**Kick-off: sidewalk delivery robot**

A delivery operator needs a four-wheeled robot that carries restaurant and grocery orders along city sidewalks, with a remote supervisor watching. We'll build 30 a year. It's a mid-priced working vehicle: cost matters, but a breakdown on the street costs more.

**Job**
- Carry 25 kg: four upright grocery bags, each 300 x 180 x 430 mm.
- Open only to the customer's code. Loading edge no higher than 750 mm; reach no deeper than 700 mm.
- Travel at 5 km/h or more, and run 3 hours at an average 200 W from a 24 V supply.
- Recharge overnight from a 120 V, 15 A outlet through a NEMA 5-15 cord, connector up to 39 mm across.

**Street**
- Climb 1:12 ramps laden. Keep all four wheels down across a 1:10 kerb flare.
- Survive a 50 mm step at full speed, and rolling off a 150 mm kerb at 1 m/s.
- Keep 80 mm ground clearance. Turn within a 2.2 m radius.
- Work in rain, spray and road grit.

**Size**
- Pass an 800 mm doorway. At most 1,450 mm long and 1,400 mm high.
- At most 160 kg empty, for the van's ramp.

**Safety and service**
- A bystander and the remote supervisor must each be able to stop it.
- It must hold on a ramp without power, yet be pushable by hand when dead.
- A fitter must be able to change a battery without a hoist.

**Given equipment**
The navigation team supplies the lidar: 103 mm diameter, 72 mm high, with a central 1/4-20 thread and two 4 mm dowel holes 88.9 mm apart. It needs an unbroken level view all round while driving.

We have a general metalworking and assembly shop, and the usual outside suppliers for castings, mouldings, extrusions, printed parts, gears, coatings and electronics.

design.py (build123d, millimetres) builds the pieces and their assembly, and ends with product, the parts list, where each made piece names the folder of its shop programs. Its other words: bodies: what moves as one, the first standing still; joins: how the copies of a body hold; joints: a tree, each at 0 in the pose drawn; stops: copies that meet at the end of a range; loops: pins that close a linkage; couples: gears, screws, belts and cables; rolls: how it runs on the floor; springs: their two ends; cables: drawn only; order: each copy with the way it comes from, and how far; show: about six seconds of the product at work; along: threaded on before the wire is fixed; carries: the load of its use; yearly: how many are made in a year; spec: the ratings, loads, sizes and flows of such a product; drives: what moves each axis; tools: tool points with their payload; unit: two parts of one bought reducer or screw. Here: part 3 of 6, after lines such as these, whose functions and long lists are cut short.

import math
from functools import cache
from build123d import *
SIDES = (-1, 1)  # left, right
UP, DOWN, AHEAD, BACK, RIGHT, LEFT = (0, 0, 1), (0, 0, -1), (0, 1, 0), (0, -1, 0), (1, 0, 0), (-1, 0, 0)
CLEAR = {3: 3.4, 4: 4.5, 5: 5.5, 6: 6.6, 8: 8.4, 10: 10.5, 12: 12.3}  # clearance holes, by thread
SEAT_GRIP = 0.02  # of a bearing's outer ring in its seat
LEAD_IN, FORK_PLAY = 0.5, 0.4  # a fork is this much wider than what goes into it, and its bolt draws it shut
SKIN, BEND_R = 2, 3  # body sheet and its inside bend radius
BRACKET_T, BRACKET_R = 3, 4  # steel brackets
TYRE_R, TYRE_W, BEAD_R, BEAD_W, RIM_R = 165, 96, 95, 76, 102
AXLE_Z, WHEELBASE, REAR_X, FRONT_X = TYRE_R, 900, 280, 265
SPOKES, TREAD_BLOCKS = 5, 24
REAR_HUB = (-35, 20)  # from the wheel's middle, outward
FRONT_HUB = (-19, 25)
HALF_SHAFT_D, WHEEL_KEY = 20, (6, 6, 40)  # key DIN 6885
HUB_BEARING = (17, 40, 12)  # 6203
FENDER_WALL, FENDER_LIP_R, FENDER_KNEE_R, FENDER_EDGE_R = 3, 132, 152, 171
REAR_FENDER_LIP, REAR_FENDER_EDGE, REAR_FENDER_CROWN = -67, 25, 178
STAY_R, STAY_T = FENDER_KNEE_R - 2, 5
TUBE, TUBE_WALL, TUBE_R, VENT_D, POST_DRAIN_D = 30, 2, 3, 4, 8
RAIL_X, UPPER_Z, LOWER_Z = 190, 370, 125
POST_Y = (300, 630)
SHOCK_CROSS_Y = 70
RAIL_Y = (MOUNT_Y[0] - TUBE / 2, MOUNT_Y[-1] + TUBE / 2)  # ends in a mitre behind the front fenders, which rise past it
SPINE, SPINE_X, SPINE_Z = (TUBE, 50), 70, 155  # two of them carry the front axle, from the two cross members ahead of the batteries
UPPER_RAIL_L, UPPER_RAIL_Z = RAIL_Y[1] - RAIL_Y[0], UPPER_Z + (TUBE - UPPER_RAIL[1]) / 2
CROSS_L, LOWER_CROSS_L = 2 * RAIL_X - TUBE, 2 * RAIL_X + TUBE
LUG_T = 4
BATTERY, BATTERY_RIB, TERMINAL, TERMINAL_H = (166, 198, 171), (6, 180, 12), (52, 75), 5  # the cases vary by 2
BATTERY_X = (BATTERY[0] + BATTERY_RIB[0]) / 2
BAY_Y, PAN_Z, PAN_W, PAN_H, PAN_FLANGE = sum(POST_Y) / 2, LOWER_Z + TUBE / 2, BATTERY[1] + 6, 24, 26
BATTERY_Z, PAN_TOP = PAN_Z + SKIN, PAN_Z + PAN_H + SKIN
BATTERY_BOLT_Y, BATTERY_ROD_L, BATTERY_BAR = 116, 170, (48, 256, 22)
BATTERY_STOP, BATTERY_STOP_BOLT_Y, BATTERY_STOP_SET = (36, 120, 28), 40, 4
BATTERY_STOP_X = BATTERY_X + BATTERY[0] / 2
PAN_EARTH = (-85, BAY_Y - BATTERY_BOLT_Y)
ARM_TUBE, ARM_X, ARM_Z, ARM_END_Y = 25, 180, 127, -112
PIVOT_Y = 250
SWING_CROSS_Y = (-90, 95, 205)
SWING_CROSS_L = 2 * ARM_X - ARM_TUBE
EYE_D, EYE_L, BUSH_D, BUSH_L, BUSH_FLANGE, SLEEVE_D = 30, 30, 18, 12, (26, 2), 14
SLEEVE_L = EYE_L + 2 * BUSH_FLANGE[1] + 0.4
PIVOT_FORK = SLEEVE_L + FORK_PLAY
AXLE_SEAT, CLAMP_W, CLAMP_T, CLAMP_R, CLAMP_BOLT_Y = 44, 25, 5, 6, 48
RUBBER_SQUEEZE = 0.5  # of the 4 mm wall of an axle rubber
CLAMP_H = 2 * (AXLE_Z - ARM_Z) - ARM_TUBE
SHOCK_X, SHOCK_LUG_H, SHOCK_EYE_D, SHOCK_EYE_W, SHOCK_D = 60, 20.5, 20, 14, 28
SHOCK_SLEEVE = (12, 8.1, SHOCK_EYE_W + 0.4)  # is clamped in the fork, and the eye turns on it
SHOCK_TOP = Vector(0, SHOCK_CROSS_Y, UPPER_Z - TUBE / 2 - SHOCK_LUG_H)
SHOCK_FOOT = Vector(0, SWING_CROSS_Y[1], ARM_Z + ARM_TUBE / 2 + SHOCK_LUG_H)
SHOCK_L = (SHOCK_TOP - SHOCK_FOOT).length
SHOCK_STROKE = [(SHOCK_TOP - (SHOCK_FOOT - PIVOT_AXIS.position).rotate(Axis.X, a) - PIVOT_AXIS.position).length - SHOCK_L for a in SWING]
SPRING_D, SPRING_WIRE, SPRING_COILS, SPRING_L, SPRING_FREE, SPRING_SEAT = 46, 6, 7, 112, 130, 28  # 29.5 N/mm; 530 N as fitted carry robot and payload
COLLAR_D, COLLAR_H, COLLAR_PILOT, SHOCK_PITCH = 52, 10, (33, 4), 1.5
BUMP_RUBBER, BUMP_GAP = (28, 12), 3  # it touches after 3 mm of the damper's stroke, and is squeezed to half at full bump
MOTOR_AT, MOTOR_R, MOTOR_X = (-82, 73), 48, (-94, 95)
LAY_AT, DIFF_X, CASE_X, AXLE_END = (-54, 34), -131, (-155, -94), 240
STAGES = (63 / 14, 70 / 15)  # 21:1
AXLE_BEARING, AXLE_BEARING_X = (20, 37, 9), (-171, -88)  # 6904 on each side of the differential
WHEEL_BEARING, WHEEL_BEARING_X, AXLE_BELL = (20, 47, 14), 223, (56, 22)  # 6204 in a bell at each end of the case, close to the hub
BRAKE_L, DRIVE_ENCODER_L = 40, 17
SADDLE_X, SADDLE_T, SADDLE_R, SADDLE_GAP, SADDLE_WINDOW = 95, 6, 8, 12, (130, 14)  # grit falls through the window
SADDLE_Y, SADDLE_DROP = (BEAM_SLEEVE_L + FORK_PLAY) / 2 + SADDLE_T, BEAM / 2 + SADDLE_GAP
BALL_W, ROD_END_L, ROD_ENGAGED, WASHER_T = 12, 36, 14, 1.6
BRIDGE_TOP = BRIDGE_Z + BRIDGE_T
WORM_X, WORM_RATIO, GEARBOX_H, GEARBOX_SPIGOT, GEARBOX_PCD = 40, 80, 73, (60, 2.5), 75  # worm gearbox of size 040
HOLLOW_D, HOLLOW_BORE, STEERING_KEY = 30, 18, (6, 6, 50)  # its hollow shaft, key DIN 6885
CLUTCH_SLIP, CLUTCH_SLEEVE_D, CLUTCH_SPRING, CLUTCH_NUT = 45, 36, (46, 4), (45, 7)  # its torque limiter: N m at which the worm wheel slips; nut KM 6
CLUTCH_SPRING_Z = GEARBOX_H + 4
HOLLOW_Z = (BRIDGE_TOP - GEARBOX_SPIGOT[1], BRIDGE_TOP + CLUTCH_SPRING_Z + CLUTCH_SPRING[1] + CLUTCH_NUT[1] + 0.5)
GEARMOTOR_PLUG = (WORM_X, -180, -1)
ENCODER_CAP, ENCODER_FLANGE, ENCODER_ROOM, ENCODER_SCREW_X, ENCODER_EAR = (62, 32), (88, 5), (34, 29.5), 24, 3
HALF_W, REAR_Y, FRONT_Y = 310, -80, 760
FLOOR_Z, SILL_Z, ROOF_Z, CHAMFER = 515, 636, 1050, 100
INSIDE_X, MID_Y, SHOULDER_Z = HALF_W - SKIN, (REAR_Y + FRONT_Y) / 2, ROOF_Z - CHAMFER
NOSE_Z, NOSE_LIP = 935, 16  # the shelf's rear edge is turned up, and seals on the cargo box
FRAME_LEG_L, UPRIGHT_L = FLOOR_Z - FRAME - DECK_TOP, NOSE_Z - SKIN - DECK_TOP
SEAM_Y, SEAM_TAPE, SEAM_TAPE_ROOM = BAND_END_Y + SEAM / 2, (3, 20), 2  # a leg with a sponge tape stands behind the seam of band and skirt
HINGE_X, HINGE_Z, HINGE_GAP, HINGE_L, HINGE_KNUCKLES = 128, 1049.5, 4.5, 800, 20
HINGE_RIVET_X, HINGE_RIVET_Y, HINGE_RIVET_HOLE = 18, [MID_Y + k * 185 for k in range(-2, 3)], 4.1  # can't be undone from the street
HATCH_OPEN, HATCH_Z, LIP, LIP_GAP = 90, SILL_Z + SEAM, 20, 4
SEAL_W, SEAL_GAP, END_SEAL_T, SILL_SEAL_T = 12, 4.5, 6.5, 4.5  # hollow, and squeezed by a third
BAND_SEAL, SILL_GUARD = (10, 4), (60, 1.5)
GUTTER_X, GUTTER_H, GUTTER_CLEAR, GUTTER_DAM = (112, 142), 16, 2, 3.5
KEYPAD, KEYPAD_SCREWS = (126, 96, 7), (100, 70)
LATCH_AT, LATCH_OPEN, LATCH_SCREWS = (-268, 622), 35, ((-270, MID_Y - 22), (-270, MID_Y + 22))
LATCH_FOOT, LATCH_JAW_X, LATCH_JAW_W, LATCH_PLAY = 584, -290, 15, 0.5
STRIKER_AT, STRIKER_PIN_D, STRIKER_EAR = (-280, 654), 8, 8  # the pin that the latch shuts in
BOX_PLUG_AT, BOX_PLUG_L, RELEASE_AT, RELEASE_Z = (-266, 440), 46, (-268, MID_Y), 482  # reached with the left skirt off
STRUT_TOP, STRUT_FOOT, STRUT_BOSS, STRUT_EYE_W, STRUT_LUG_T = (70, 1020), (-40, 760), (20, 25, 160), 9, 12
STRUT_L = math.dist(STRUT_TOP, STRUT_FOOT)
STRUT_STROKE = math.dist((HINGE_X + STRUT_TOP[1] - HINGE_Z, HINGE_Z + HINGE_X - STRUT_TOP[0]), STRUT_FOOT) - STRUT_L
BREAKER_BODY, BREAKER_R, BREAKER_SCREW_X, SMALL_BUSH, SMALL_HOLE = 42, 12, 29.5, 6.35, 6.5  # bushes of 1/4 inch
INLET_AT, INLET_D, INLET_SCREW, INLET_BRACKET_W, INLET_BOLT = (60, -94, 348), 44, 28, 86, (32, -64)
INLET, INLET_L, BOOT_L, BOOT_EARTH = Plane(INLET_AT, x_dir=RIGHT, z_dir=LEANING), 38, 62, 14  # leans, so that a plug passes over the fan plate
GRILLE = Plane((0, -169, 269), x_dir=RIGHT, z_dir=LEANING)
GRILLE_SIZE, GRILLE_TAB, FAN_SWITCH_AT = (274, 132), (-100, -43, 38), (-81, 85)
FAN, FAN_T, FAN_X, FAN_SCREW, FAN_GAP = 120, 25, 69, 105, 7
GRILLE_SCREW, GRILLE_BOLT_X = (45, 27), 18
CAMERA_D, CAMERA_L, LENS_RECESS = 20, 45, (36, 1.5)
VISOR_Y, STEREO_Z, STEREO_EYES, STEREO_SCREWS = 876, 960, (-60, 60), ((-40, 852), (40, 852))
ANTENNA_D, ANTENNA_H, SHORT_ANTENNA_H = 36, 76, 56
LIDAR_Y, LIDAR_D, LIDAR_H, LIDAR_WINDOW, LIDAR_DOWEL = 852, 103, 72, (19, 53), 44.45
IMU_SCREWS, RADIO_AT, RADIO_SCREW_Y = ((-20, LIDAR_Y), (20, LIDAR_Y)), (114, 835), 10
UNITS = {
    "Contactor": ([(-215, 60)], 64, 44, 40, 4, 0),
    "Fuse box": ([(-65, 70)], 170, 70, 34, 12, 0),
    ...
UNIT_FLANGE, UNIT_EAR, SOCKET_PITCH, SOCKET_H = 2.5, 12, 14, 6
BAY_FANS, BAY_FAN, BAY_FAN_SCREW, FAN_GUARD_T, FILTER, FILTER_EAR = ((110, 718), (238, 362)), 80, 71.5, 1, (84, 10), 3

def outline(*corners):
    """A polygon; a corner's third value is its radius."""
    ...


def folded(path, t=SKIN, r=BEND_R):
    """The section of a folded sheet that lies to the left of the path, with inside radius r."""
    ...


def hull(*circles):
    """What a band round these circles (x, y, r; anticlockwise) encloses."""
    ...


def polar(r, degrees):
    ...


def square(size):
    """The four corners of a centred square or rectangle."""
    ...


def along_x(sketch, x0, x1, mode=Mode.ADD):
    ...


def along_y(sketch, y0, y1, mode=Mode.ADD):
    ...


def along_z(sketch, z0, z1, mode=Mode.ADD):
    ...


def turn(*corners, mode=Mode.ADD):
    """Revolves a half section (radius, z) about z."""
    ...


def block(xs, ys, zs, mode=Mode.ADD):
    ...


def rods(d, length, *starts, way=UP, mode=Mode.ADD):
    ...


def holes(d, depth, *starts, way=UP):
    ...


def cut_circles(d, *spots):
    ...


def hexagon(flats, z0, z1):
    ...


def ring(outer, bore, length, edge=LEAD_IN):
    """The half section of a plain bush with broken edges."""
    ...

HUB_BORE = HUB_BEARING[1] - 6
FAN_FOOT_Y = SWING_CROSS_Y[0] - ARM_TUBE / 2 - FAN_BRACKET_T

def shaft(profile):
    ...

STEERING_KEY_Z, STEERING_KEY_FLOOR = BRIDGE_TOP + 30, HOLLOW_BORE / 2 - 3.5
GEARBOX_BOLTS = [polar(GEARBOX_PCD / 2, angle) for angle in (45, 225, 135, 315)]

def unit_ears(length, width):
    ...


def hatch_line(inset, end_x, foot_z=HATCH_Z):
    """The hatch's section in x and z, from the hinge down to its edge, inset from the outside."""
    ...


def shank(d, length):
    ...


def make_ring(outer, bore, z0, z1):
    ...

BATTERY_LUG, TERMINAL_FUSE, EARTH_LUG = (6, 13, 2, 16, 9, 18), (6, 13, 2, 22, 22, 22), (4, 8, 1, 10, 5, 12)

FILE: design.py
def spoked_rim(hub, hub_r):
    bead, flange = BEAD_W / 2, BEAD_W / 2 + 4
    with BuildSketch() as spokes:
        Circle(hub_r + 3)
        with PolarLocations(0, SPOKES, start_angle=90):
            with Locations(*[Pos(58, s * 10) * Rot(0, 0, s * 8) for s in SIDES]):
                Rectangle(72, 7)
    turn((0, 6), (hub_r, 6), (BEAD_R - 3, 22), (BEAD_R - 3, 36), (hub_r, hub[1]), (0, hub[1]))
    along_z(spokes.sketch, 0, flange, Mode.INTERSECT)
    turn((BEAD_R - 5, -bead), (RIM_R - 4, -flange), (RIM_R, -flange), (RIM_R, -bead), (BEAD_R, -bead), (BEAD_R, bead), (RIM_R, bead), (RIM_R, flange), (RIM_R - 4, flange), (BEAD_R - 5, bead))
    rods(2 * hub_r, hub[1] - hub[0], (0, 0, hub[0]))


WHEEL_KEY_FLOOR, WHEEL_KEY_AT = HALF_SHAFT_D / 2 - 3.5, sum(REAR_HUB) / 2


def make_rear_rim():
    with BuildPart() as rim:
        spoked_rim(REAR_HUB, 22)
        holes(HALF_SHAFT_D + 0.04, TYRE_W, (0, 0, -TYRE_W / 2))
        block((0, WHEEL_KEY_FLOOR + WHEEL_KEY[1] + 0.2), (-WHEEL_KEY[0] / 2, WHEEL_KEY[0] / 2), REAR_HUB, Mode.SUBTRACT)
    return rim.part


def make_front_rim():
    _, seat, width = HUB_BEARING
    with BuildPart() as rim:
        spoked_rim(FRONT_HUB, 27)
        holes(HUB_BORE, TYRE_W, (0, 0, -TYRE_W / 2))
        holes(seat - SEAT_GRIP, width, (0, 0, FRONT_HUB[0]), (0, 0, FRONT_HUB[1] - width))
    return rim.part


# ======== Bought: the transaxle, about the middle of the rear axle

RING_R = math.hypot(*LAY_AT) * STAGES[1] / (1 + STAGES[1])
LAY_R = math.dist(LAY_AT, MOTOR_AT) * STAGES[0] / (1 + STAGES[0])
FIRST_STAGE_X, SECOND_STAGE_X, MESH = (-111, -100), (DIFF_X - 9, DIFF_X + 9), 0.2


def drum(d, xs, at=(0, 0), mode=Mode.ADD):
    """A cylinder across the robot."""
    rods(d, xs[1] - xs[0], (xs[0], *at), way=RIGHT, mode=mode)


def turn_x(*corners, mode=Mode.ADD):
    """Revolves a half section (x, radius) about x."""
    revolve(outline(*corners), Axis.X, mode=mode)


def make_gear_case():
    (x0, x1), wall, (_, seat, width) = CASE_X, 4, AXLE_BEARING
    contour = lambda grow: hull((0, 0, 56 + grow), (*MOTOR_AT, 34 + grow), (*LAY_AT, 43 + grow))
    ears = [(58, 26), (10, 62), (-40, 98), (-108, 104), (-112, 44), (-94, 2), (-36, -50), (44, -44)]
    with BuildPart() as case:
        along_x(contour(wall), x0, x1)
        along_x(contour(wall + 3), DIFF_X - 7, DIFF_X + 1)
        for ear in ears:
            drum(14, (DIFF_X - 15, DIFF_X + 12), ear)
            drum(10, (DIFF_X - 20, DIFF_X - 15), ear)  # the heads of the bolts that join its halves
        drum(58, (x0 - 11, x0), MOTOR_AT)
        drum(64, (x0 - 4, x0), MOTOR_AT)
        with Locations(*[Pos(x0, 0, 0) * Rot(angle, 0, 0) for angle in (0, 60, 120)]):
            Box(16, 96, 4)  # ribs round the axle's boss
        drum(40, (x0 - 9, x0), LAY_AT)
        turn_x((-AXLE_END, 0), (-AXLE_END, 21), (-166, 21), (-166, 28), (x0, 33), (x1, 33), (x1 + 60, 21), (AXLE_END, 21), (AXLE_END, 0))
        for s in SIDES:
            along_x(outline(*[(y, z, 5) for y, z in [(-22, -22), (22, -22), (22, 22), (-22, 22)]]), s * ARM_X - CLAMP_W / 2, s * ARM_X + CLAMP_W / 2)
            rods(*AXLE_BELL, (s * AXLE_END, 0, 0), way=(-s, 0, 0))
        along_x(contour(0), x0 + wall, x1 - wall, Mode.SUBTRACT)
        drum(26, (-AXLE_END, AXLE_END), mode=Mode.SUBTRACT)
        drum(30.1, (x0 - 6, x1 + 5), mode=Mode.SUBTRACT)
        for x in AXLE_BEARING_X:
            drum(seat, (x, x + width), mode=Mode.SUBTRACT)
        for s in SIDES:
            holes(*WHEEL_BEARING[1:], (s * WHEEL_BEARING_X, 0, 0), way=(s, 0, 0))
        drum(12.1, (x0 - 6, x1), MOTOR_AT, Mode.SUBTRACT)
        drum(12.1, (x0 - 5, x1 - 1), LAY_AT, Mode.SUBTRACT)
    return case.part


def make_axle_rubber():
    with BuildPart() as sleeve:
        with BuildSketch(Plane.YZ):
            RectangleRounded(CLAMP_H + 2 * RUBBER_SQUEEZE, CLAMP_H + 2 * RUBBER_SQUEEZE, 9)
            RectangleRounded(AXLE_SEAT, AXLE_SEAT, 5, mode=Mode.SUBTRACT)
        extrude(amount=CLAMP_W / 2, both=True)
    return sleeve.part


def make_half_shaft(side):
    """With its side gear, the wheel's shoulder, keyway and M12 thread."""
    r, inner, hub0, hub1 = HALF_SHAFT_D / 2, DIFF_X + 7 * side, *(side * (REAR_X + z) for z in REAR_HUB)
    with BuildPart() as half_shaft:
        turn_x((inner, 0), (inner, r + 1), (inner + 7 * side, r + 9), (inner + 7.9 * side, r + 9), (inner + 7.9 * side, r), (hub0 - 4 * side, r), (hub0 - 4 * side, r + 4), (hub0, r + 4), (hub0, r),
               (hub1 - side / 2, r), (hub1 - side / 2, 6), (hub1 + 19 * side, 6), (hub1 + 20 * side, 5), (hub1 + 20 * side, 0))
        with BuildSketch(Plane.XY.offset(WHEEL_KEY_FLOOR)):
            with Locations((side * (REAR_X + WHEEL_KEY_AT), 0)):
                SlotOverall(WHEEL_KEY[2], WHEEL_KEY[0])
        extrude(amount=r, mode=Mode.SUBTRACT)
    return half_shaft.part


def make_differential():
    """The ring gear on its carrier, with the cross pin and its two bevel pinions."""
    with BuildPart() as carrier:
        drum(30, (CASE_X[0] - 5, CASE_X[1] + 4))
        drum(62, (CASE_X[0] + 4.2, FIRST_STAGE_X[0] - 2))
        drum(2 * RING_R - MESH, SECOND_STAGE_X)
        drum(50, (DIFF_X - 15, DIFF_X + 15), mode=Mode.SUBTRACT)
        drum(HALF_SHAFT_D + 0.1, (CASE_X[0] - 5, CASE_X[1] + 4), mode=Mode.SUBTRACT)
        rods(8, 54, (DIFF_X, 0, -27))
        with Locations(*[Plane((DIFF_X, 0, 15.5 * s), z_dir=(0, 0, s)) for s in SIDES]):
            Cone(6, 13, 8)
    return carrier.part


def make_lay_gear():
    with BuildPart() as cluster:
        drum(12, (CASE_X[0] - 4.8, CASE_X[1] - 1.2), LAY_AT)
        drum(2 * LAY_R - MESH, FIRST_STAGE_X, LAY_AT)
        drum(2 * (math.hypot(*LAY_AT) - RING_R) - MESH, (SECOND_STAGE_X[0], FIRST_STAGE_X[0]), LAY_AT)
    return cluster.part


BRAKE_X = (MOTOR_X[1], MOTOR_X[1] + BRAKE_L)
BRAKE_ROD_X, BRAKE_ROD_D, FREEWHEEL_SWITCH, FREEWHEEL_SEAT = BRAKE_X[0] + 21, 5, (13, 22, 12), 44
DRIVE_PLUGS = {"plus": 78, "minus": 89, "brake": 120, "encoder": 143}


def make_drive_rotor():
    """Pinion, armature, commutator, brake disc and code disc on one shaft."""
    with BuildPart() as rotor:
        drum(12, (CASE_X[0] - 5.8, BRAKE_X[1] + 12), MOTOR_AT)
        drum(2 * (math.dist(LAY_AT, MOTOR_AT) - LAY_R) - MESH, FIRST_STAGE_X, MOTOR_AT)
        drum(66, (-72, 52), MOTOR_AT)
        drum(30, (58, 80), MOTOR_AT)
        drum(60, (BRAKE_X[0] + 6, BRAKE_X[0] + 11), MOTOR_AT)
        drum(30, (BRAKE_X[1] + 6, BRAKE_X[1] + 8), MOTOR_AT)
    return rotor.part


def make_drive_stator():
    (x0, x1), (y, z) = MOTOR_X, MOTOR_AT
    with BuildPart() as stator:
        drum(2 * MOTOR_R, MOTOR_X, MOTOR_AT)
        drum(2 * MOTOR_R + 10, (x0, x0 + 8), MOTOR_AT)
        block((DRIVE_PLUGS["plus"] - 8, x1), (y, y + MOTOR_R + 6), (z - 10, z + 10))
        drum(2 * MOTOR_R - 10, (x0 + 10, x1 - 10), MOTOR_AT, Mode.SUBTRACT)
        drum(2 * MOTOR_R - 10, (-70, 50), MOTOR_AT)
        drum(67.5, (-70, 50), MOTOR_AT, Mode.SUBTRACT)
        drum(12.1, MOTOR_X, MOTOR_AT, Mode.SUBTRACT)
    return stator.part


def make_brake():
    """Spring-applied, with the rod that frees it for pushing and a seat for the switch that reads the rod."""
    (x0, x1), (y, z), seat = BRAKE_X, MOTOR_AT, FREEWHEEL_SWITCH[1] / 2
    with BuildPart() as brake:
        drum(84, BRAKE_X, MOTOR_AT)
        block((DRIVE_PLUGS["brake"] - 6, DRIVE_PLUGS["brake"] + 6), (y, y + MOTOR_R + 6), (z - 6, z + 6))
        rods(BRAKE_ROD_D, 132, (BRAKE_ROD_X, y, z))
        block((BRAKE_ROD_X + BRAKE_ROD_D, x1), (y - seat, y + seat), (z, z + FREEWHEEL_SEAT))
        drum(64, (x0 + 5.8, x0 + 11.2), MOTOR_AT, Mode.SUBTRACT)
        drum(14, BRAKE_X, MOTOR_AT, Mode.SUBTRACT)
    return brake.part


def make_freewheel_switch():
    """The rod holds its plunger in while the brake is set to drive; moved to push, it opens the stop loop"""
    (w, length, h), x = FREEWHEEL_SWITCH, BRAKE_ROD_D
    with BuildPart() as switch:
        block((x, x + w), (-length / 2, length / 2), (0, h))
        rods(4, x - BRAKE_ROD_D / 2, (x, 0, h / 2), way=LEFT)
    return switch.part


def make_drive_encoder():
    x, (y, z) = BRAKE_X[1], MOTOR_AT
    with BuildPart() as encoder:
        drum(46, (x, x + DRIVE_ENCODER_L), MOTOR_AT)
        block((DRIVE_PLUGS["encoder"] - 5, DRIVE_PLUGS["encoder"] + 5), (y, y + 30), (z - 6, z + 6))
        drum(36, (x, x + DRIVE_ENCODER_L - 3), MOTOR_AT, Mode.SUBTRACT)
    return encoder.part


# ======== Bought: dampers and gas springs; the origin is in an eye, whose pin lies along x


def eye(d, width, bore, z):
    rods(d, width, (-width / 2, 0, z), way=RIGHT)
    holes(bore, width, (-width / 2, 0, z), way=RIGHT)


BUMP_RUBBER_Z = SHOCK_L - SPRING_SEAT - COLLAR_PILOT[1] - BUMP_RUBBER[1]  # undersides and tops, from the lower eye
DAMPER_TOP = BUMP_RUBBER_Z - BUMP_GAP
DAMPER_PISTON_Z = DAMPER_TOP - 12 - 8 - SHOCK_STROKE[1]


def make_damper_body():
    """The piston has 6 mm to spare beyond full bump, so that only the rubber ends the stroke."""
    room = (DAMPER_PISTON_Z + SHOCK_STROKE[0] - 6, DAMPER_TOP - 12)
    with BuildPart() as body:
        block((-SHOCK_EYE_W / 2, SHOCK_EYE_W / 2), (-6, 6), (7, 16))
        eye(SHOCK_EYE_D, SHOCK_EYE_W, SHOCK_SLEEVE[0] + 0.1, 0)
        rods(SHOCK_D, DAMPER_TOP - 16, (0, 0, 16))
        holes(22, room[1] - room[0], (0, 0, room[0]))
        holes(10.1, 12, (0, 0, room[1]))
    return body.part


def make_damper_rod():
    with BuildPart() as rod:
        block((-SHOCK_EYE_W / 2, SHOCK_EYE_W / 2), (-6, 6), (SHOCK_L - SPRING_SEAT, SHOCK_L - 7))
        eye(SHOCK_EYE_D, SHOCK_EYE_W, SHOCK_SLEEVE[0] + 0.1, SHOCK_L)
        rods(COLLAR_D, 4, (0, 0, SHOCK_L - SPRING_SEAT))
        rods(COLLAR_PILOT[0], COLLAR_PILOT[1], (0, 0, SHOCK_L - SPRING_SEAT), way=DOWN)
        rods(10, SHOCK_L - SPRING_SEAT - DAMPER_PISTON_Z, (0, 0, DAMPER_PISTON_Z))
        rods(21.9, 8, (0, 0, DAMPER_PISTON_Z))
    return rod.part


def make_bump_rubber():
    r, h = BUMP_RUBBER[0] / 2, BUMP_RUBBER[1]
    with BuildPart() as rubber:
        turn((5, 0), (r - 4, 0), (r, h / 2), (r, h), (5, h))
    return rubber.part


STRUT_TRAVEL, STRUT_BORE_Z = 150, 26
STRUT_PISTON_Z = STRUT_BORE_Z + STRUT_TRAVEL - STRUT_STROKE  # from the upper eye, with the hatch shut


def make_strut_tube():
    end = STRUT_PISTON_Z + 8 + STRUT_STROKE
    with BuildPart() as tube:
        block((-3, 3), (-4, 4), (5, 22))
        eye(15, STRUT_EYE_W, 8.1, 0)
        rods(18, end + 10 - 22, (0, 0, 22))
        holes(15, end - STRUT_BORE_Z, (0, 0, STRUT_BORE_Z))
        holes(8.1, 10, (0, 0, end))
    return tube.part


def make_strut_rod():
    with BuildPart() as rod:
        rods(8, STRUT_L - 5 - STRUT_PISTON_Z, (0, 0, STRUT_PISTON_Z))
        rods(14.9, 8, (0, 0, STRUT_PISTON_Z))
        eye(15, STRUT_EYE_W, 8.1, STRUT_L)
    return rod.part


# ======== Bought: steering


def make_rod_end():
    with BuildPart() as housing:
        Cylinder(12, 9)
        rods(12.5, ROD_END_L - 11, (11, 0, 0), way=RIGHT)
        Sphere(7.95, mode=Mode.SUBTRACT)
        holes(8, ROD_ENGAGED + 4, (ROD_END_L, 0, 0), way=LEFT)
    return housing.part


def make_rod_ball():
    with BuildPart() as ball:
        Sphere(7.9)
        Box(20, 20, BALL_W, mode=Mode.INTERSECT)
        Cylinder(8.05 / 2, BALL_W, mode=Mode.SUBTRACT)
    return ball.part


WORM_D, WORM_Z = 16, GEARBOX_H / 2
CRANK_BOSS, CRANK_END = (26, 8), (8, 14)  # the worm's free end leaves the housing through a boss, and is square for a hand crank
WHEEL_W, CONE_R, CONE_H = 21.8, (21, 17), 8.4  # the worm wheel lies between two cones


def make_gearmotor():
    """Worm housing with a spigot on each face, then planetary stage and motor behind it; z = 0 is its lower face."""
    (spigot_d, spigot_h), axis = GEARBOX_SPIGOT, lambda y: (WORM_X, y, WORM_Z)
    with BuildPart() as motor:
        along_z(outline((-50, -50, 12), (71, -50, 6), (71, 50, 6), (-50, 50, 12)), 4, GEARBOX_H - 4)
        rods(87, GEARBOX_H, (0, 0, 0))
        rods(spigot_d, GEARBOX_H + 2 * spigot_h, (0, 0, -spigot_h))
        rods(56, 45, axis(-50), way=BACK)
        rods(63, 100, axis(-95), way=BACK)
        rods(14, 10, GEARMOTOR_PLUG)
        rods(*CRANK_BOSS, axis(50), way=AHEAD)
        holes(68, 22, (0, 0, WORM_Z - 11))
        holes(HOLLOW_D + 0.1, GEARBOX_H + 2 * spigot_h, (0, 0, -spigot_h))
        holes(CLUTCH_SLEEVE_D + 0.1, GEARBOX_H, (0, 0, WORM_Z))
        holes(12.1, 96 + CRANK_BOSS[1], axis(-46), way=AHEAD)
        holes(WORM_D + 2, 40.4, axis(-20.2), way=AHEAD)
        holes(6, 14, *[(*spot, z) for spot in GEARBOX_BOLTS for z in (0, GEARBOX_H - 14)])
    return motor.part


def cone(side):
    """Radius and z of a friction face, from the worm wheel's lower (-1) or upper (1) side inward."""
    return [(CONE_R[0], WORM_Z + side * WHEEL_W / 2), (CONE_R[1], WORM_Z + side * (WHEEL_W / 2 - CONE_H))]


def make_gearmotor_output():
    """The hollow shaft with the lower cone. Pitman arm and encoder are on this side of the limiter, so a slip loses no angle."""
    (foot, top), r, (wide, narrow) = (z - BRIDGE_TOP for z in HOLLOW_Z), HOLLOW_D / 2, cone(-1)
    with BuildPart() as output:
        shaft([(r, foot), (r, wide[1]), wide, narrow, (r, narrow[1]), (r, top)])
        holes(HOLLOW_BORE, top - foot, (0, 0, foot))
        block((0, STEERING_KEY_FLOOR + STEERING_KEY[1] + 0.3), (-STEERING_KEY[0] / 2, STEERING_KEY[0] / 2), (foot, top), Mode.SUBTRACT)
    return output.part


def make_worm_wheel():
    """Only friction holds it on the shaft, and it slips when a kerb knocks a wheel; wheel and worm are drawn as their pitch cylinders"""
    r = WORM_X - (WORM_D + MESH) / 2
    with BuildPart() as wheel:
        turn(*cone(-1), *cone(1)[::-1], (r, WORM_Z + WHEEL_W / 2), (r, WORM_Z - WHEEL_W / 2))
    return wheel.part


def make_clutch_cone():
    # It slides on the hollow shaft by a key that isn't drawn
    (wide, narrow), bore, r = cone(1), HOLLOW_D / 2 + 0.02, CLUTCH_SLEEVE_D / 2
    with BuildPart() as sleeve:
        turn((bore, narrow[1]), narrow, wide, (r, wide[1]), (r, CLUTCH_SPRING_Z), (bore, CLUTCH_SPRING_Z))
    return sleeve.part


def make_clutch_spring():
    """Two disc springs, rim to rim, as the nut has pressed them."""
    (d, h), bore, t = CLUTCH_SPRING, HOLLOW_D / 2 + 0.25, 1.5
    with BuildPart() as discs:
        turn((bore, 0), (bore + 1, 0), (d / 2, h / 2 - t), (d / 2, h / 2 + t), (bore + 1, h), (bore, h), (bore, h - t), (d / 2 - 1, h / 2), (bore, t))
    return discs.part


def make_clutch_nut():
    d, h = CLUTCH_NUT
    with BuildPart() as nut:
        turn(*ring(d, HOLLOW_D, h))
        with PolarLocations(d / 2, 4):
            Box(4, 5, 2 * h, mode=Mode.SUBTRACT)
    return nut.part


def make_steering_worm():
    end, (side, length) = 50 + CRANK_BOSS[1], CRANK_END
    with BuildPart() as worm:
        rods(12, 45.9 + end, (WORM_X, -45.9, WORM_Z), way=AHEAD)
        block((WORM_X - side / 2, WORM_X + side / 2), (end, end + length), (WORM_Z - side / 2, WORM_Z + side / 2))
        rods(WORM_D, 40, (WORM_X, -20, WORM_Z), way=AHEAD)
    return worm.part


def make_crank_cap():
    """Is pulled off its boss by hand; the worm's end spins inside it without touching."""
    r, room = CRANK_BOSS[0] / 2, CRANK_BOSS[1] + CRANK_END[1] + 2
    with BuildPart() as cap:
        turn((r, 1), (r + 2, 1), (r + 2, room + 2), (0, room + 2), (0, room), (r, room))
    return cap.part


def make_magnet_screw():
    """Holds the shaft in the gearbox, and carries the encoder's magnet in its head."""
    with BuildPart() as screw:
        turn(*shank(8, 20), (0, 0))
        hexagon(13, 0, 8)
    return screw.part

def make_steering_encoder():
    with BuildPart() as encoder:
        with BuildSketch():
            SlotCenterToCenter(2 * ENCODER_SCREW_X, 12)
            cut_circles(CLEAR[4], *[(s * ENCODER_SCREW_X, 0) for s in SIDES])
        extrude(amount=ENCODER_EAR)
        rods(36, 9, (0, 0, 0))
        rods(7, 8, (0, -16, 5), way=BACK)
    return encoder.part


# ======== Bought: hatch fittings


def make_hinge_leaf(side):
    """side 1 is the roof's leaf, which carries the pin; -1 is the hatch's."""
    pitch, under = HINGE_L / HINGE_KNUCKLES, ROOF_Z - SKIN - HINGE_Z
    starts = [k * pitch - HINGE_L / 2 + 0.1 for k in range(side < 0, HINGE_KNUCKLES, 2)]
    with BuildPart() as leaf:
        block((side * 4, side * 28), (-HINGE_L / 2, HINGE_L / 2), (under - 2, under))
        rods(7, pitch - 0.2, *[(0, y, 0) for y in starts], way=AHEAD)
        with Locations(*[(side * 2.5, y + pitch / 2 - 0.1, under - 1) for y in starts]):
            Box(4, pitch - 0.2, 2)
        rods(3 if side > 0 else 3.1, HINGE_L - 0.2, (0, 0.1 - HINGE_L / 2, 0), way=AHEAD, mode=Mode.ADD if side > 0 else Mode.SUBTRACT)
        holes(HINGE_RIVET_HOLE, 2, *[(side * HINGE_RIVET_X, y - MID_Y, under - 2) for y in HINGE_RIVET_Y])
    return leaf.part


def make_end_seal():
    # As it is before the hatch squeezes it; its hollow is left out
    with BuildPart() as seal:
        extrude(folded(hatch_line(LIP + SEAL_GAP - END_SEAL_T, GUTTER_X[0], SILL_Z), END_SEAL_T, BEND_R + SKIN), amount=SEAL_W)
    return seal.part


def make_straight_seal(length):
    # The lower profile, for the sill and all round the nose, with its adhesive face at z = 0; its hollow is left out
    with BuildPart() as seal:
        along_y(outline((-SEAL_W, 0), (0, 0), (0, SILL_SEAL_T, 2), (-SEAL_W, SILL_SEAL_T, 2)), -length / 2, length / 2)
    return seal.part


def make_band_seal():
    with BuildPart() as seal:
        Box(2 * INSIDE_X, *BAND_SEAL, align=(Align.CENTER, Align.MIN, Align.MAX))
    return seal.part


def make_seam_tape():
    with BuildPart() as tape:
        Box(*SEAM_TAPE, FRAME_LEG_L, align=(Align.MIN, Align.CENTER, Align.MIN))
    return tape.part


def make_sill_guard():
    """Covers the sill's edge at the latch."""
    (length, t), r = SILL_GUARD, BEND_R + SKIN
    with BuildPart() as guard:
        along_y(folded([(-HALF_W, SILL_Z - r - 2), (-HALF_W, SILL_Z), (r + 0.5 - HALF_W, SILL_Z)], t, r), -length / 2, length / 2)
    return guard.part


LATCH_TOP = SILL_Z - SKIN - LATCH_AT[1]
PIN_IN_LATCH = Vector(STRIKER_AT) - Vector(LATCH_AT)  # x and z from the hook's pivot
PIN_WAY = (Vector(STRIKER_AT) - Vector(HINGE_X, HINGE_Z)).normalized().rotate(Axis.Z, -90)  # as the hatch begins to open


def make_latch_case():
    """Its jaw stands on the street's side of the pin, along the pin's way: jaw and hook shut the pin in all round."""
    slope = PIN_IN_LATCH + PIN_WAY.rotate(Axis.Z, 90) * (STRIKER_PIN_D / 2 + LATCH_PLAY)
    high, low = (slope + PIN_WAY * s * 6 for s in (1, -1))
    street, foot = LATCH_JAW_X - LATCH_AT[0], LATCH_FOOT - LATCH_AT[1]
    with BuildPart() as case:
        block((-33, 11), (-30, 30), (foot, LATCH_TOP))
        rods(32, 70, (-11, -30, foot + 18), way=BACK)  # motor
        along_y(outline((street, LATCH_TOP), (street, high.Y), (high.X, high.Y), (low.X, low.Y), (-2, low.Y), (-2, LATCH_TOP)), -LATCH_JAW_W / 2, LATCH_JAW_W / 2)
        block((street, 11), (-3.2, 3.2), (-13, high.Y), Mode.SUBTRACT)
        rods(6, 8, (0, -4, 0), way=AHEAD)
        holes(4, 8, *[(x - LATCH_AT[0], y - MID_Y, LATCH_TOP) for x, y in LATCH_SCREWS], way=DOWN)
    return case.part


def make_latch_hook():
    """The ramp under its nose draws the hatch onto its seals; the flat behind the ramp is square to the pivot, so that no pull turns it."""
    throat, nose = STRIKER_PIN_D / 2 + 1, PIN_IN_LATCH.length + STRIKER_PIN_D / 2 + LATCH_PLAY
    claw = outline((0, 0), (throat, 16), (throat, nose, 4), (-2, nose), (-11, nose + 1), (-11, nose + 4.5), (0, nose + 8), (throat + 9, nose + 7, 6), (throat + 9, 12), (8, -4))
    with BuildPart() as hook:
        along_y(Rot(0, 0, math.degrees(math.atan2(-PIN_IN_LATCH.X, PIN_IN_LATCH.Y))) * claw, -3, 3)
        rods(20, 6, (0, -3, 0), way=AHEAD)
        holes(6.1, 6, (0, -3, 0), way=AHEAD)
    return hook.part


def make_release_ring():
    """Hangs on the cord that frees the latch when there is no power."""
    with BuildPart() as pull:
        with Locations((0, 0, -14)):
            Torus(12.5, 1.5, rotation=(0, 90, 0))
    return pull.part


def make_box_socket():
    """z = 0 is the underside of the floor; a key clocks the plug."""
    with BuildPart() as body:
        turn((0, -14), (11, -14), (11, 0), (14, 0), (14, 3), (10, 3), (10, 13), (9, 14), (0, 14))
        block((6, 10), (-1.5, 1.5), (6, 14), Mode.SUBTRACT)
    return body.part


def make_box_plug():
    """Angled, with its coupling ring; the leads leave toward +x."""
    with BuildPart() as body:
        turn((10, 3), (13.5, 3), (13.5, 17), (11, 17), (11, BOX_PLUG_L, 3), (0, BOX_PLUG_L), (0, 14), (10, 14))
        block((6.2, 9.5), (-1.4, 1.4), (7, 14))
        rods(18, 24, (0, 0, BOX_PLUG_L - 9.5), way=RIGHT)
    return body.part


def make_keypad():
    w, h, t = KEYPAD
    with BuildPart() as keypad:
        with BuildSketch():
            RectangleRounded(w, h, 5)
        extrude(amount=t)
        chamfer(keypad.faces().sort_by(Axis.Z)[-1].edges(), 1.5)
        block((-36, 36), (-8, 34), (t - 1, t), Mode.SUBTRACT)
        with Locations((0, -27, t)):
            with GridLocations(15, 13, 6, 2):
                Box(12, 10, 1.6)
        holes(3, 5, *[(x, y, 0) for x, y in square(KEYPAD_SCREWS)])
        rods(12, 8, (0, 0, 0), way=DOWN)
    return keypad.part


def make_box(w, length, h):
    with BuildPart() as box:
        with BuildSketch():
            RectangleRounded(w, length, 2)
        extrude(amount=h)
    return box.part


# ======== Bought: fittings of the panels; z = 0 is the panel's face


def make_stop_button():
    with BuildPart() as button:
        turn((0, -44), (10, -44), (10, -14), (11, -14), (11, 0), (14.5, 0), (14.5, 8), (10, 8), (10, 14), (20, 16), (20, 26, 4), (0, 28))
    return button.part


def make_data_socket():
    with BuildPart() as socket:
        turn((0, -24), (11, -24), (11, 0), (14, 0), (14, 4), (13, 4), (13, 18, 2), (0, 18))
        along_x(outline((0, 18), (0, 20), (-34, 16, 5), (-34, 2, 4), (-13, 2), (-13, 4), (-32, 4, 2), (-32, 14, 3), (-12, 16.5)), -2.5, 2.5)
    return socket.part


def make_breaker():
    with BuildPart() as breaker:
        along_z(outline((-38, 0, 7), (-17, -24, 4), (17, -24, 4), (38, 0, 7), (17, 24, 4), (-17, 24, 4)), 0, 4)
        along_z(outline((-23, 0, 6), (-14, -21, 3), (14, -21, 3), (23, 0, 6), (14, 21, 3), (-14, 21, 3)), 4, 12)
        block((-5, 5), (-17, 8), (12, 17))
        rods(9, 6, (0, 15, 12))
        with BuildSketch():
            RectangleRounded(BREAKER_BODY, BREAKER_BODY, BREAKER_R)
        extrude(amount=-24)
        rods(8, 10, *[(s * 11, 0, -24) for s in SIDES], way=DOWN)
        holes(CLEAR[4], 4, *[(s * BREAKER_SCREW_X, 0, 0) for s in SIDES])
    return breaker.part


def make_gauge():
    with BuildPart() as gauge:
        turn((0, -30), (26, -30), (26, 0), (31.5, 0), (31.5, 5, 2), (27, 5), (26, 3.5), (0, 3.5))
        for s in SIDES:
            along_z(outline((s * 7, 0, 2), (s * 19, 4, 3), (s * 14, 17, 3), (s * 3, 12, 2)), 2.5, 3.5, Mode.SUBTRACT)
        with BuildSketch(Plane.XY.offset(3.5)):
            with Locations((0, -11)):
                SlotOverall(38, 13)
        extrude(amount=0.5)
        rods(9, 1.5, *[(x, -11, 3.5) for x in (-12, 0, 12)])
    return gauge.part


def make_start_button():
    with BuildPart() as button:
        turn((0, -26), (8, -26), (8, 0), (9.5, 0), (8.5, 2), (6.5, 2), (6.5, 3), (0, 3))
    return button.part


def make_small_switch(lever):
    """Goes in from behind; a toggle has a lever, a push button a short plunger."""
    with BuildPart() as switch:
        rods(11, 14, (0, 0, -SKIN), way=DOWN)
        rods(SMALL_BUSH, 7, (0, 0, -SKIN))
        turn((0, 5), (1.3, 5), (1.8, 5 + lever, 0.8), (0, 5 + lever))
    return switch.part


def make_lamp():
    with BuildPart() as lamp:
        turn((0, -16), (SMALL_BUSH / 2, -16), (SMALL_BUSH / 2, 0), (5, 0), (4.5, 1.5), (3, 1.5), (3, 5, 2.5), (0, 5))
    return lamp.part


def make_whip():
    with BuildPart() as whip:
        rods(SMALL_BUSH, 12, (0, 0, 0), way=DOWN)
        rods(10, 24, (0, 0, 0))
        with Locations(Plane((0, 0, 19), z_dir=(-0.2, 1, 0.1))):
            Cone(4.2, 3, 82, align=(Align.CENTER, Align.CENTER, Align.MIN))
    return whip.part


def make_inlet():
    """NEMA 5-15, with a recess for connectors to 39 mm."""
    r, recess = INLET_D / 2 - 0.5, 39.5 / 2
    with BuildPart() as inlet:
        turn((0, -INLET_L), (r, -INLET_L), (r, 0), (33, 0), (33, 2), (r, 3), (recess, 3), (recess, -20), (0, -20))
        with PolarLocations(9, 3):
            with Locations((0, 0, -12)):
                Box(1.6, 7, 16)
        holes(7, 2, *[(0, s * INLET_SCREW, 2) for s in SIDES])
        holes(CLEAR[3], 3, *[(0, s * INLET_SCREW, 0) for s in SIDES])
    return inlet.part


def make_inlet_boot():
    """Is stretched by 5 % over the inlet's terminals up to the bracket, and grips the cord"""
    r, floor = INLET_D / 2 - 1.6, -INLET_L - 6
    with BuildPart() as boot:
        turn((r, -SKIN), (r + 3, -SKIN), (r + 3, floor - 2.5, 5), (7, floor - 2.5), (5.5, -BOOT_L), (3.5, -BOOT_L), (3.5, floor), (r, floor, 2.5))
        holes(3, 2.5, (0, BOOT_EARTH, floor), way=DOWN)
    return boot.part


def make_sonar():
    with BuildPart() as sonar:
        turn((0, -24), (8, -24), (8, 0), (12, 0), (11, 3), (7.5, 3), (7.5, 2.5), (0, 2.5))
    return sonar.part


ANTENNA_BUSH, ANTENNA_PLUG = 20, 48  # from the mounting face down to the end of its thread, and to its lead


def make_antenna(height):
    r = ANTENNA_D / 2
    with BuildPart() as antenna:
        turn((0, -ANTENNA_BUSH), (8, -ANTENNA_BUSH), (8, 0), (r, 0), (r, 4), (r - 0.5, 4), (r - 2.5, height, 4), (0, height))
    return antenna.part


def make_antenna_plug():
    with BuildPart() as plug:
        turn((0, -29), (4.5, -29), (9.5, -25), (9.5, 8 - ANTENNA_BUSH), (8, 8 - ANTENNA_BUSH), (8, -ANTENNA_BUSH), (0, -ANTENNA_BUSH))
    return plug.part


def make_plug_boot():
    with BuildPart() as boot:
        turn((0, -ANTENNA_PLUG), (3, -ANTENNA_PLUG), (4.5, -29), (0, -29))
    return boot.part


def make_fan(size, screws):
    """Frame, struts and rotor."""
    with BuildPart() as fan:
        with BuildSketch():
            RectangleRounded(size, size, 4)
            Circle(size / 2 - 2.5, mode=Mode.SUBTRACT)
        extrude(amount=FAN_T)
        rods(size / 3, FAN_T - 3, (0, 0, 3))
        with Locations((0, 0, FAN_T - 1)):
            Box(size - 2, 5, 2)
            Box(5, size - 2, 2)
        with PolarLocations(size * 0.3, 7):
            with Locations((0, 0, 12)):
                Box(size * 0.3, size * 0.17, 1.2, rotation=(35, 0, 0))
        holes(CLEAR[4], FAN_T, *[(x, y, 0) for x, y in square(screws)])
    return fan.part


def make_fan_guard():
    with BuildPart() as guard:
        with BuildSketch():
            for r in range(BAY_FAN // 2 - 1, 4, -6):
                Circle(r)
                Circle(r - 1.6, mode=Mode.SUBTRACT)
            for angle in (45, -45):
                Rectangle(BAY_FAN_SCREW * math.sqrt(2), 3, rotation=angle)
            with Locations(*square(BAY_FAN_SCREW)):
                Circle(4)
                Circle(CLEAR[4] / 2, mode=Mode.SUBTRACT)
        extrude(amount=FAN_GUARD_T)
    return guard.part


def make_fan_filter():
    """A mat behind louvres, which face away from the spray of the front wheels."""
    size, height = FILTER
    ears = square(BAY_FAN_SCREW)
    with BuildPart() as cover:
        with BuildSketch():
            RectangleRounded(size, size, 4)
        extrude(amount=height)
        holes(CLEAR[4], height, *[(x, y, 0) for x, y in ears])
        holes(9, height, *[(x, y, FILTER_EAR) for x, y in ears])
        with Locations(*[(0, y, height) for y in range(-24, 25, 12)]):
            Box(60, 5, 12, rotation=(-45, 0, 0), mode=Mode.SUBTRACT)
    return cover.part


# ======== Bought: sensors and electronics


def make_camera():
    """z = 0 is the lens."""
    r = CAMERA_D / 2
    with BuildPart() as camera:
        turn((0, -CAMERA_L), (r, -CAMERA_L), (r, 0), (r - 2, 0), (r - 4, -2), (0, -1))
    return camera.part


def make_stereo_camera():
    with BuildPart() as camera:
        along_x(outline((-12, 0, 3), (16, 0, 3), (16, 38, 3), (-12, 38, 3)), -88, 88)
        rods(18, 4, *[(x, 16, STEREO_Z - NOSE_Z - SKIN) for x in STEREO_EYES], way=AHEAD)
        holes(4, 8, *[(x, 0, 0) for x, _ in STEREO_SCREWS])
    return camera.part


def make_lidar_base():
    r = LIDAR_D / 2
    with BuildPart() as base:
        turn((0, 0), (r - 1, 0), (r, 1), (r, LIDAR_WINDOW[0]), (0, LIDAR_WINDOW[0]))
        rods(10, 8, (0, 2 - r, 9), way=BACK)
        holes(6.35, 8, (0, 0, 0))
        holes(4.05, 6, *[(s * LIDAR_DOWEL, 0, 0) for s in SIDES])
    return base.part


def make_lidar_window():
    return make_ring(LIDAR_D - 3, 8, *LIDAR_WINDOW)


def make_lidar_top():
    with BuildPart() as top:
        turn((0, LIDAR_WINDOW[1]), (LIDAR_D / 2, LIDAR_WINDOW[1]), (LIDAR_D / 2, LIDAR_H, 1), (0, LIDAR_H))
    return top.part


SATELLITE_PLUG = Plane((*polar(16, -54), 5.5), z_dir=(*polar(1, -54), 0))


def make_satellite_antenna():
    with BuildPart() as puck:
        turn((0, 0), (19, 0), (18, 11, 4), (0, 11))
        holes(6, 4, SATELLITE_PLUG.origin, way=SATELLITE_PLUG.z_dir)
    return puck.part


def make_satellite_plug():
    with BuildPart() as plug:
        rods(6, 14, (0, 0, 0))
        hexagon(8, 4, 10)
    return plug.part


def make_inertial_unit():
    with BuildPart() as unit:
        along_z(outline(*[(x, y, 4) for x, y in [(-29, -29), (29, -29), (29, 29), (-29, 29)]]), 0, 46)
        rods(9, 6, (-8, -29, 30), (14, -29, 36), way=BACK)
        holes(4, 8, *[(x, 0, 0) for x, _ in IMU_SCREWS])
    return unit.part


def make_radio():
    with BuildPart() as radio:
        block((-8, 8), (-17, 17), (0, 62))
        along_y(outline((-14, 62, 2), (14, 62, 2), (14, 88, 3), (-14, 88, 3)), -12, 12)
        rods(12, 34, (8, 0, 50), way=RIGHT)
        holes(4, 8, *[(0, s * RADIO_SCREW_Y, 0) for s in SIDES])
    return radio.part


def make_battery():
    w, length, h = BATTERY
    with BuildPart() as battery:
        along_z(outline(*[(x, y, 6) for x, y in [(-w / 2, -length / 2), (w / 2, -length / 2), (w / 2, length / 2), (-w / 2, length / 2)]]), 0, h)
        chamfer(battery.faces().sort_by(Axis.Z)[0].edges(), 2.5)
        along_y(outline((w / 2, h - 50), (w / 2, h - 24), (w / 2 - 5, h - 24), (w / 2 - 5, h - 14), (w / 2 - 18, h - 14), (w / 2 - 18, h - 36)), -45, 45, Mode.SUBTRACT)  # moulded grip
        rods(16, TERMINAL_H, *[(TERMINAL[0], s * TERMINAL[1], h) for s in SIDES])
        holes(6, 10, *[(TERMINAL[0], s * TERMINAL[1], h + TERMINAL_H) for s in SIDES], way=DOWN)
    return battery.part


def unit_sockets(width, sockets):
    return [(SOCKET_PITCH * (k - (sockets - 1) / 2), 10 - width / 2) for k in range(sockets)]


def make_unit(name):
    """A cased unit with ears, a row of keyed sockets and, where it runs warm, fins."""
    _, length, width, height, sockets, fins = UNITS[name]
    with BuildPart() as unit:
        with BuildSketch():
            RectangleRounded(length + 2 * UNIT_EAR, width, 3)
            cut_circles(CLEAR[4], *unit_ears(length, width))
        extrude(amount=UNIT_FLANGE)
        with BuildSketch():
            RectangleRounded(length, width - 2, 3)
        extrude(amount=height)
        if fins:
            with Locations((0, 11, height)):
                with GridLocations((length - 8) / fins, 1, fins, 1):
                    Box(5, width - 22, 14, mode=Mode.SUBTRACT)
        rods(11, SOCKET_H, *[(x, y, height) for x, y in unit_sockets(width, sockets)])
    return unit.part


# ======== Where each copy stands, and on which body

PLACES, BODIES = {}, {"chassis": []}
HAND = {-1: "left", 1: "right"}


def at(origin, z=UP, x=None):
    return Plane(Vector(origin), x_dir=x, z_dir=z).location if x or z != UP else Pos(Vector(origin))


def place(piece, *spots, on="chassis"):
    """Adds copies of a piece, and gives their names."""
    there = PLACES.setdefault(piece, [])
    names = [f"{piece}-{len(there) + k + 1}" for k in range(len(spots))]
    there += spots
    BODIES.setdefault(on, []).extend(names)
    return names


def on_plane(plane, *spots, z=0, flipped=False):
    return [plane.location * Pos(x, y, z) * Rot(180 * flipped, 0, 0) for x, y in spots]


def level(z, *spots, way=UP):
    return [at((x, y, z), way) for x, y in spots]


def half_turn(side):
    return Rot(0, 0, 180 * (side < 0))


# ---- Chassis
lower_crosses = place("Lower cross member", *[at((-LOWER_CROSS_L / 2, y, LOWER_Z), RIGHT, AHEAD) for y in POST_Y])
lower_rails = place("Lower rail", *[at((s * RAIL_X, POST_Y[0] + TUBE / 2, LOWER_Z), AHEAD, LEFT) for s in SIDES])
main_posts = place("Main post", *[at((s * RAIL_X, y, PAN_Z)) for s in SIDES for y in POST_Y])
upper_rails = place("Upper rail", *[at((s * RAIL_X, RAIL_Y[0], UPPER_RAIL_Z), AHEAD, RIGHT) for s in SIDES])
upper_crosses = place("Cross member", *[at((-CROSS_L / 2, y, UPPER_Z), RIGHT, AHEAD) for y in (SHOCK_CROSS_Y, POST_Y[1])])
spine_cross = place("Cross member", at((-CROSS_L / 2, POST_Y[1], AXLE_Z), RIGHT, AHEAD))
spines = place("Spine", *[at((s * SPINE_X, POST_Y[1] + TUBE / 2, SPINE_Z), AHEAD, LEFT) for s in SIDES])
skid = place("Skid", Location())
saddle = place("Saddle", Pos(0, WHEELBASE, AXLE_Z))
rub_pads = place("Rub pad", *[at((s * SPINE_X, WHEELBASE + k * (SADDLE_Y - SADDLE_T), AXLE_Z), (0, -k, 0)) for s in SIDES for k in SIDES])
pivot_lugs = place("Pivot lug", *[at((s * ARM_X + k * (PIVOT_FORK + LUG_T) / 2, PIVOT_Y, ARM_Z), RIGHT, UP) for s in SIDES for k in SIDES])
SHOCK_FORK = SHOCK_SLEEVE[2] + FORK_PLAY + 2 * LUG_T
SHOCK_LUG_X = [s * SHOCK_X + k * (SHOCK_FORK - LUG_T) / 2 for s in SIDES for k in SIDES]
top_lugs = place("Shock lug", *[at(SHOCK_TOP + (x, 0, 0), RIGHT, BACK) for x in SHOCK_LUG_X])
pan = place("Floor pan", Pos(0, BAY_Y, PAN_Z))
battery_rib = place("Battery rib", at((0, BAY_Y + BATTERY_RIB[1] / 2, BATTERY_Z + BATTERY_RIB[2] / 2), BACK, RIGHT))
BATTERY_BOLTS, BATTERY_TOP = [(0, BAY_Y + s * BATTERY_BOLT_Y) for s in SIDES], BATTERY_Z + BATTERY[2]
pan_nuts = place("Clinch nut M6", *level(PAN_TOP - SKIN, *BATTERY_BOLTS, way=DOWN))
STOP_BOLTS = [(x, BAY_Y + y) for x, y in square((2 * RAIL_X, 2 * BATTERY_STOP_BOLT_Y))]
stop_nuts = place("Rivet nut M6", *level(PAN_Z, *STOP_BOLTS))
battery_stops = place("Battery stop", *[Pos(s * BATTERY_STOP_X, BAY_Y, BATTERY_Z) * half_turn(s) for s in SIDES])
stop_bolts = place("Bolt M6x16", *level(BATTERY_Z + BRACKET_T, *STOP_BOLTS))
batteries = place("Battery", *[Pos(s * BATTERY_X, BAY_Y, BATTERY_Z) * half_turn(s) for s in SIDES])
battery_bar = place("Battery bar", Pos(0, BAY_Y, BATTERY_TOP))
battery_rods = place("Battery rod", *level(PAN_TOP - 8 + BATTERY_ROD_L, *BATTERY_BOLTS))
battery_nuts = place("Lock nut M6", *level(BATTERY_TOP + SKIN, *BATTERY_BOLTS))
TERMINALS = {(s, end): Pos(s * (BATTERY_X + TERMINAL[0]), BAY_Y + end * TERMINAL[1], BATTERY_TOP + TERMINAL_H) * half_turn(s) for s in SIDES for end in SIDES}
PLUS_POLE = (-1, -1)
terminal_lugs = place("Terminal fuse", TERMINALS[PLUS_POLE]) + place("Battery lug", *[spot for pole, spot in TERMINALS.items() if pole != PLUS_POLE])
terminal_screws = place("Screw M6x10", *[spot * Pos(0, 0, BATTERY_LUG[2]) for spot in TERMINALS.values()])
pan_earth_nut = place("Clinch nut M4", *level(PAN_TOP - SKIN, PAN_EARTH, way=DOWN))
pan_earth = place("Earth lug", *level(PAN_TOP, PAN_EARTH))
pan_earth_screw = place("Screw M4x6", *level(PAN_TOP + EARTH_LUG[2], PAN_EARTH))

# ---- Swing arm
ARM, AXLE, ARM_TOP = "swing arm", Pos(0, 0, AXLE_Z), ARM_Z + ARM_TUBE / 2
swing_tubes = place("Swing tube", *[at((s * ARM_X, ARM_END_Y, ARM_Z), AHEAD, LEFT) for s in SIDES], on=ARM)
swing_crosses = place("Swing cross member", *[at((-SWING_CROSS_L / 2, y, ARM_Z), RIGHT, AHEAD) for y in SWING_CROSS_Y], on=ARM)
pivot_eyes = place("Pivot eye", *[at((s * ARM_X - EYE_L / 2, PIVOT_Y, ARM_Z), RIGHT) for s in SIDES], on=ARM)
foot_lugs = place("Shock lug", *[at(SHOCK_FOOT + (x, 0, 0), RIGHT, AHEAD) for x in SHOCK_LUG_X], on=ARM)
fender_stubs = place("Fender stub", *[at((s * (ARM_X + ARM_TUBE / 2), SWING_CROSS_Y[1], ARM_Z), (s, 0, 0), (0, s, 0)) for s in SIDES], on=ARM)
rear_stays = place("Rear fender stay", *[at((s * (REAR_X + REAR_FENDER_LIP + FENDER_WALL + STAY_T / 2), 0, AXLE_Z), RIGHT, AHEAD) for s in SIDES], on=ARM)
fan_bracket = place("Fan bracket", Location(), on=ARM)
bushes = place("Pivot bush", *[at((s * ARM_X + k * EYE_L / 2, PIVOT_Y, ARM_Z), (-k, 0, 0)) for s in SIDES for k in SIDES], on=ARM)
sleeves = place("Pivot sleeve", *[at((s * ARM_X - SLEEVE_L / 2, PIVOT_Y, ARM_Z), RIGHT) for s in SIDES])
pivot_bolts = place("Bolt M10x60", *[at((s * (ARM_X + PIVOT_FORK / 2 + LUG_T), PIVOT_Y, ARM_Z), (s, 0, 0)) for s in SIDES])
pivot_nuts = place("Lock nut M10", *[at((s * (ARM_X - PIVOT_FORK / 2 - LUG_T), PIVOT_Y, ARM_Z), (-s, 0, 0)) for s in SIDES])
CLAMP_BOLTS = [(s * ARM_X, k * CLAMP_BOLT_Y) for s in SIDES for k in SIDES]
clamp_sleeves = place("Clamp sleeve", *level(ARM_TOP - ARM_TUBE, *CLAMP_BOLTS), on=ARM)
axle_clamps = place("Axle clamp", *[Pos(s * ARM_X, 0, ARM_TOP) for s in SIDES], on=ARM)
clamp_bolts = place("Bolt M8x45", *level(ARM_TOP + CLAMP_T, *CLAMP_BOLTS), on=ARM)
clamp_nuts = place("Lock nut M8", *level(ARM_TOP - ARM_TUBE, *CLAMP_BOLTS, way=DOWN), on=ARM)
FREEWHEEL = AXLE * Pos(BRAKE_ROD_X, MOTOR_AT[0], MOTOR_AT[1] + FREEWHEEL_SEAT)
transaxle = [
    *place("Gear case", AXLE, on=ARM),
    *place("Drive stator", AXLE, on=ARM),
    *place("Brake", AXLE, on=ARM),
    *place("Freewheel switch", FREEWHEEL, on=ARM),
    *place("Drive encoder", AXLE, on=ARM),
    *place("Axle bearing", *[at((x, 0, AXLE_Z), RIGHT) for x in AXLE_BEARING_X], on=ARM),
    *place("Wheel bearing", *[at((s * WHEEL_BEARING_X, 0, AXLE_Z), (s, 0, 0)) for s in SIDES], on=ARM),
    *place("Axle rubber", *[Pos(s * ARM_X, 0, AXLE_Z) for s in SIDES], on=ARM),
    *place("Drive rotor", AXLE, on="drive rotor"),
    *place("Lay gear", AXLE, on="lay gear"),
    *place("Differential", AXLE, on="differential"),
    *place("Left half shaft", AXLE, on="left rear wheel"),
    *place("Right half shaft", AXLE, on="right rear wheel"),
]
fan_plate = place("Fan plate", GRILLE.location, on=ARM)
MOTOR_FAN_SCREWS = [(s * FAN_X + x, y) for s in SIDES for x, y in square(FAN_SCREW)]
fan_spacers = place("Fan spacer", *on_plane(GRILLE, *MOTOR_FAN_SCREWS, z=-SKIN, flipped=True), on=ARM)
motor_fans = place("Motor fan", *on_plane(GRILLE, *[(s * FAN_X, 0) for s in SIDES], z=-SKIN - FAN_GAP, flipped=True), on=ARM)
fan_screws = place("White screw M4x40", *on_plane(GRILLE, *MOTOR_FAN_SCREWS), on=ARM)
fan_lock_nuts = place("Lock nut M4", *on_plane(GRILLE, *MOTOR_FAN_SCREWS, z=-SKIN - FAN_GAP - FAN_T, flipped=True), on=ARM)
fan_switch = place("Toggle switch", *on_plane(GRILLE, FAN_SWITCH_AT), on=ARM)
fan_switch_nut = place("Small panel nut", *on_plane(GRILLE, FAN_SWITCH_AT), on=ARM)
fan_bolts = place("Bolt M6x16", *[at((s * GRILLE_BOLT_X, FAN_FOOT_Y, ARM_Z), BACK) for s in SIDES], on=ARM)
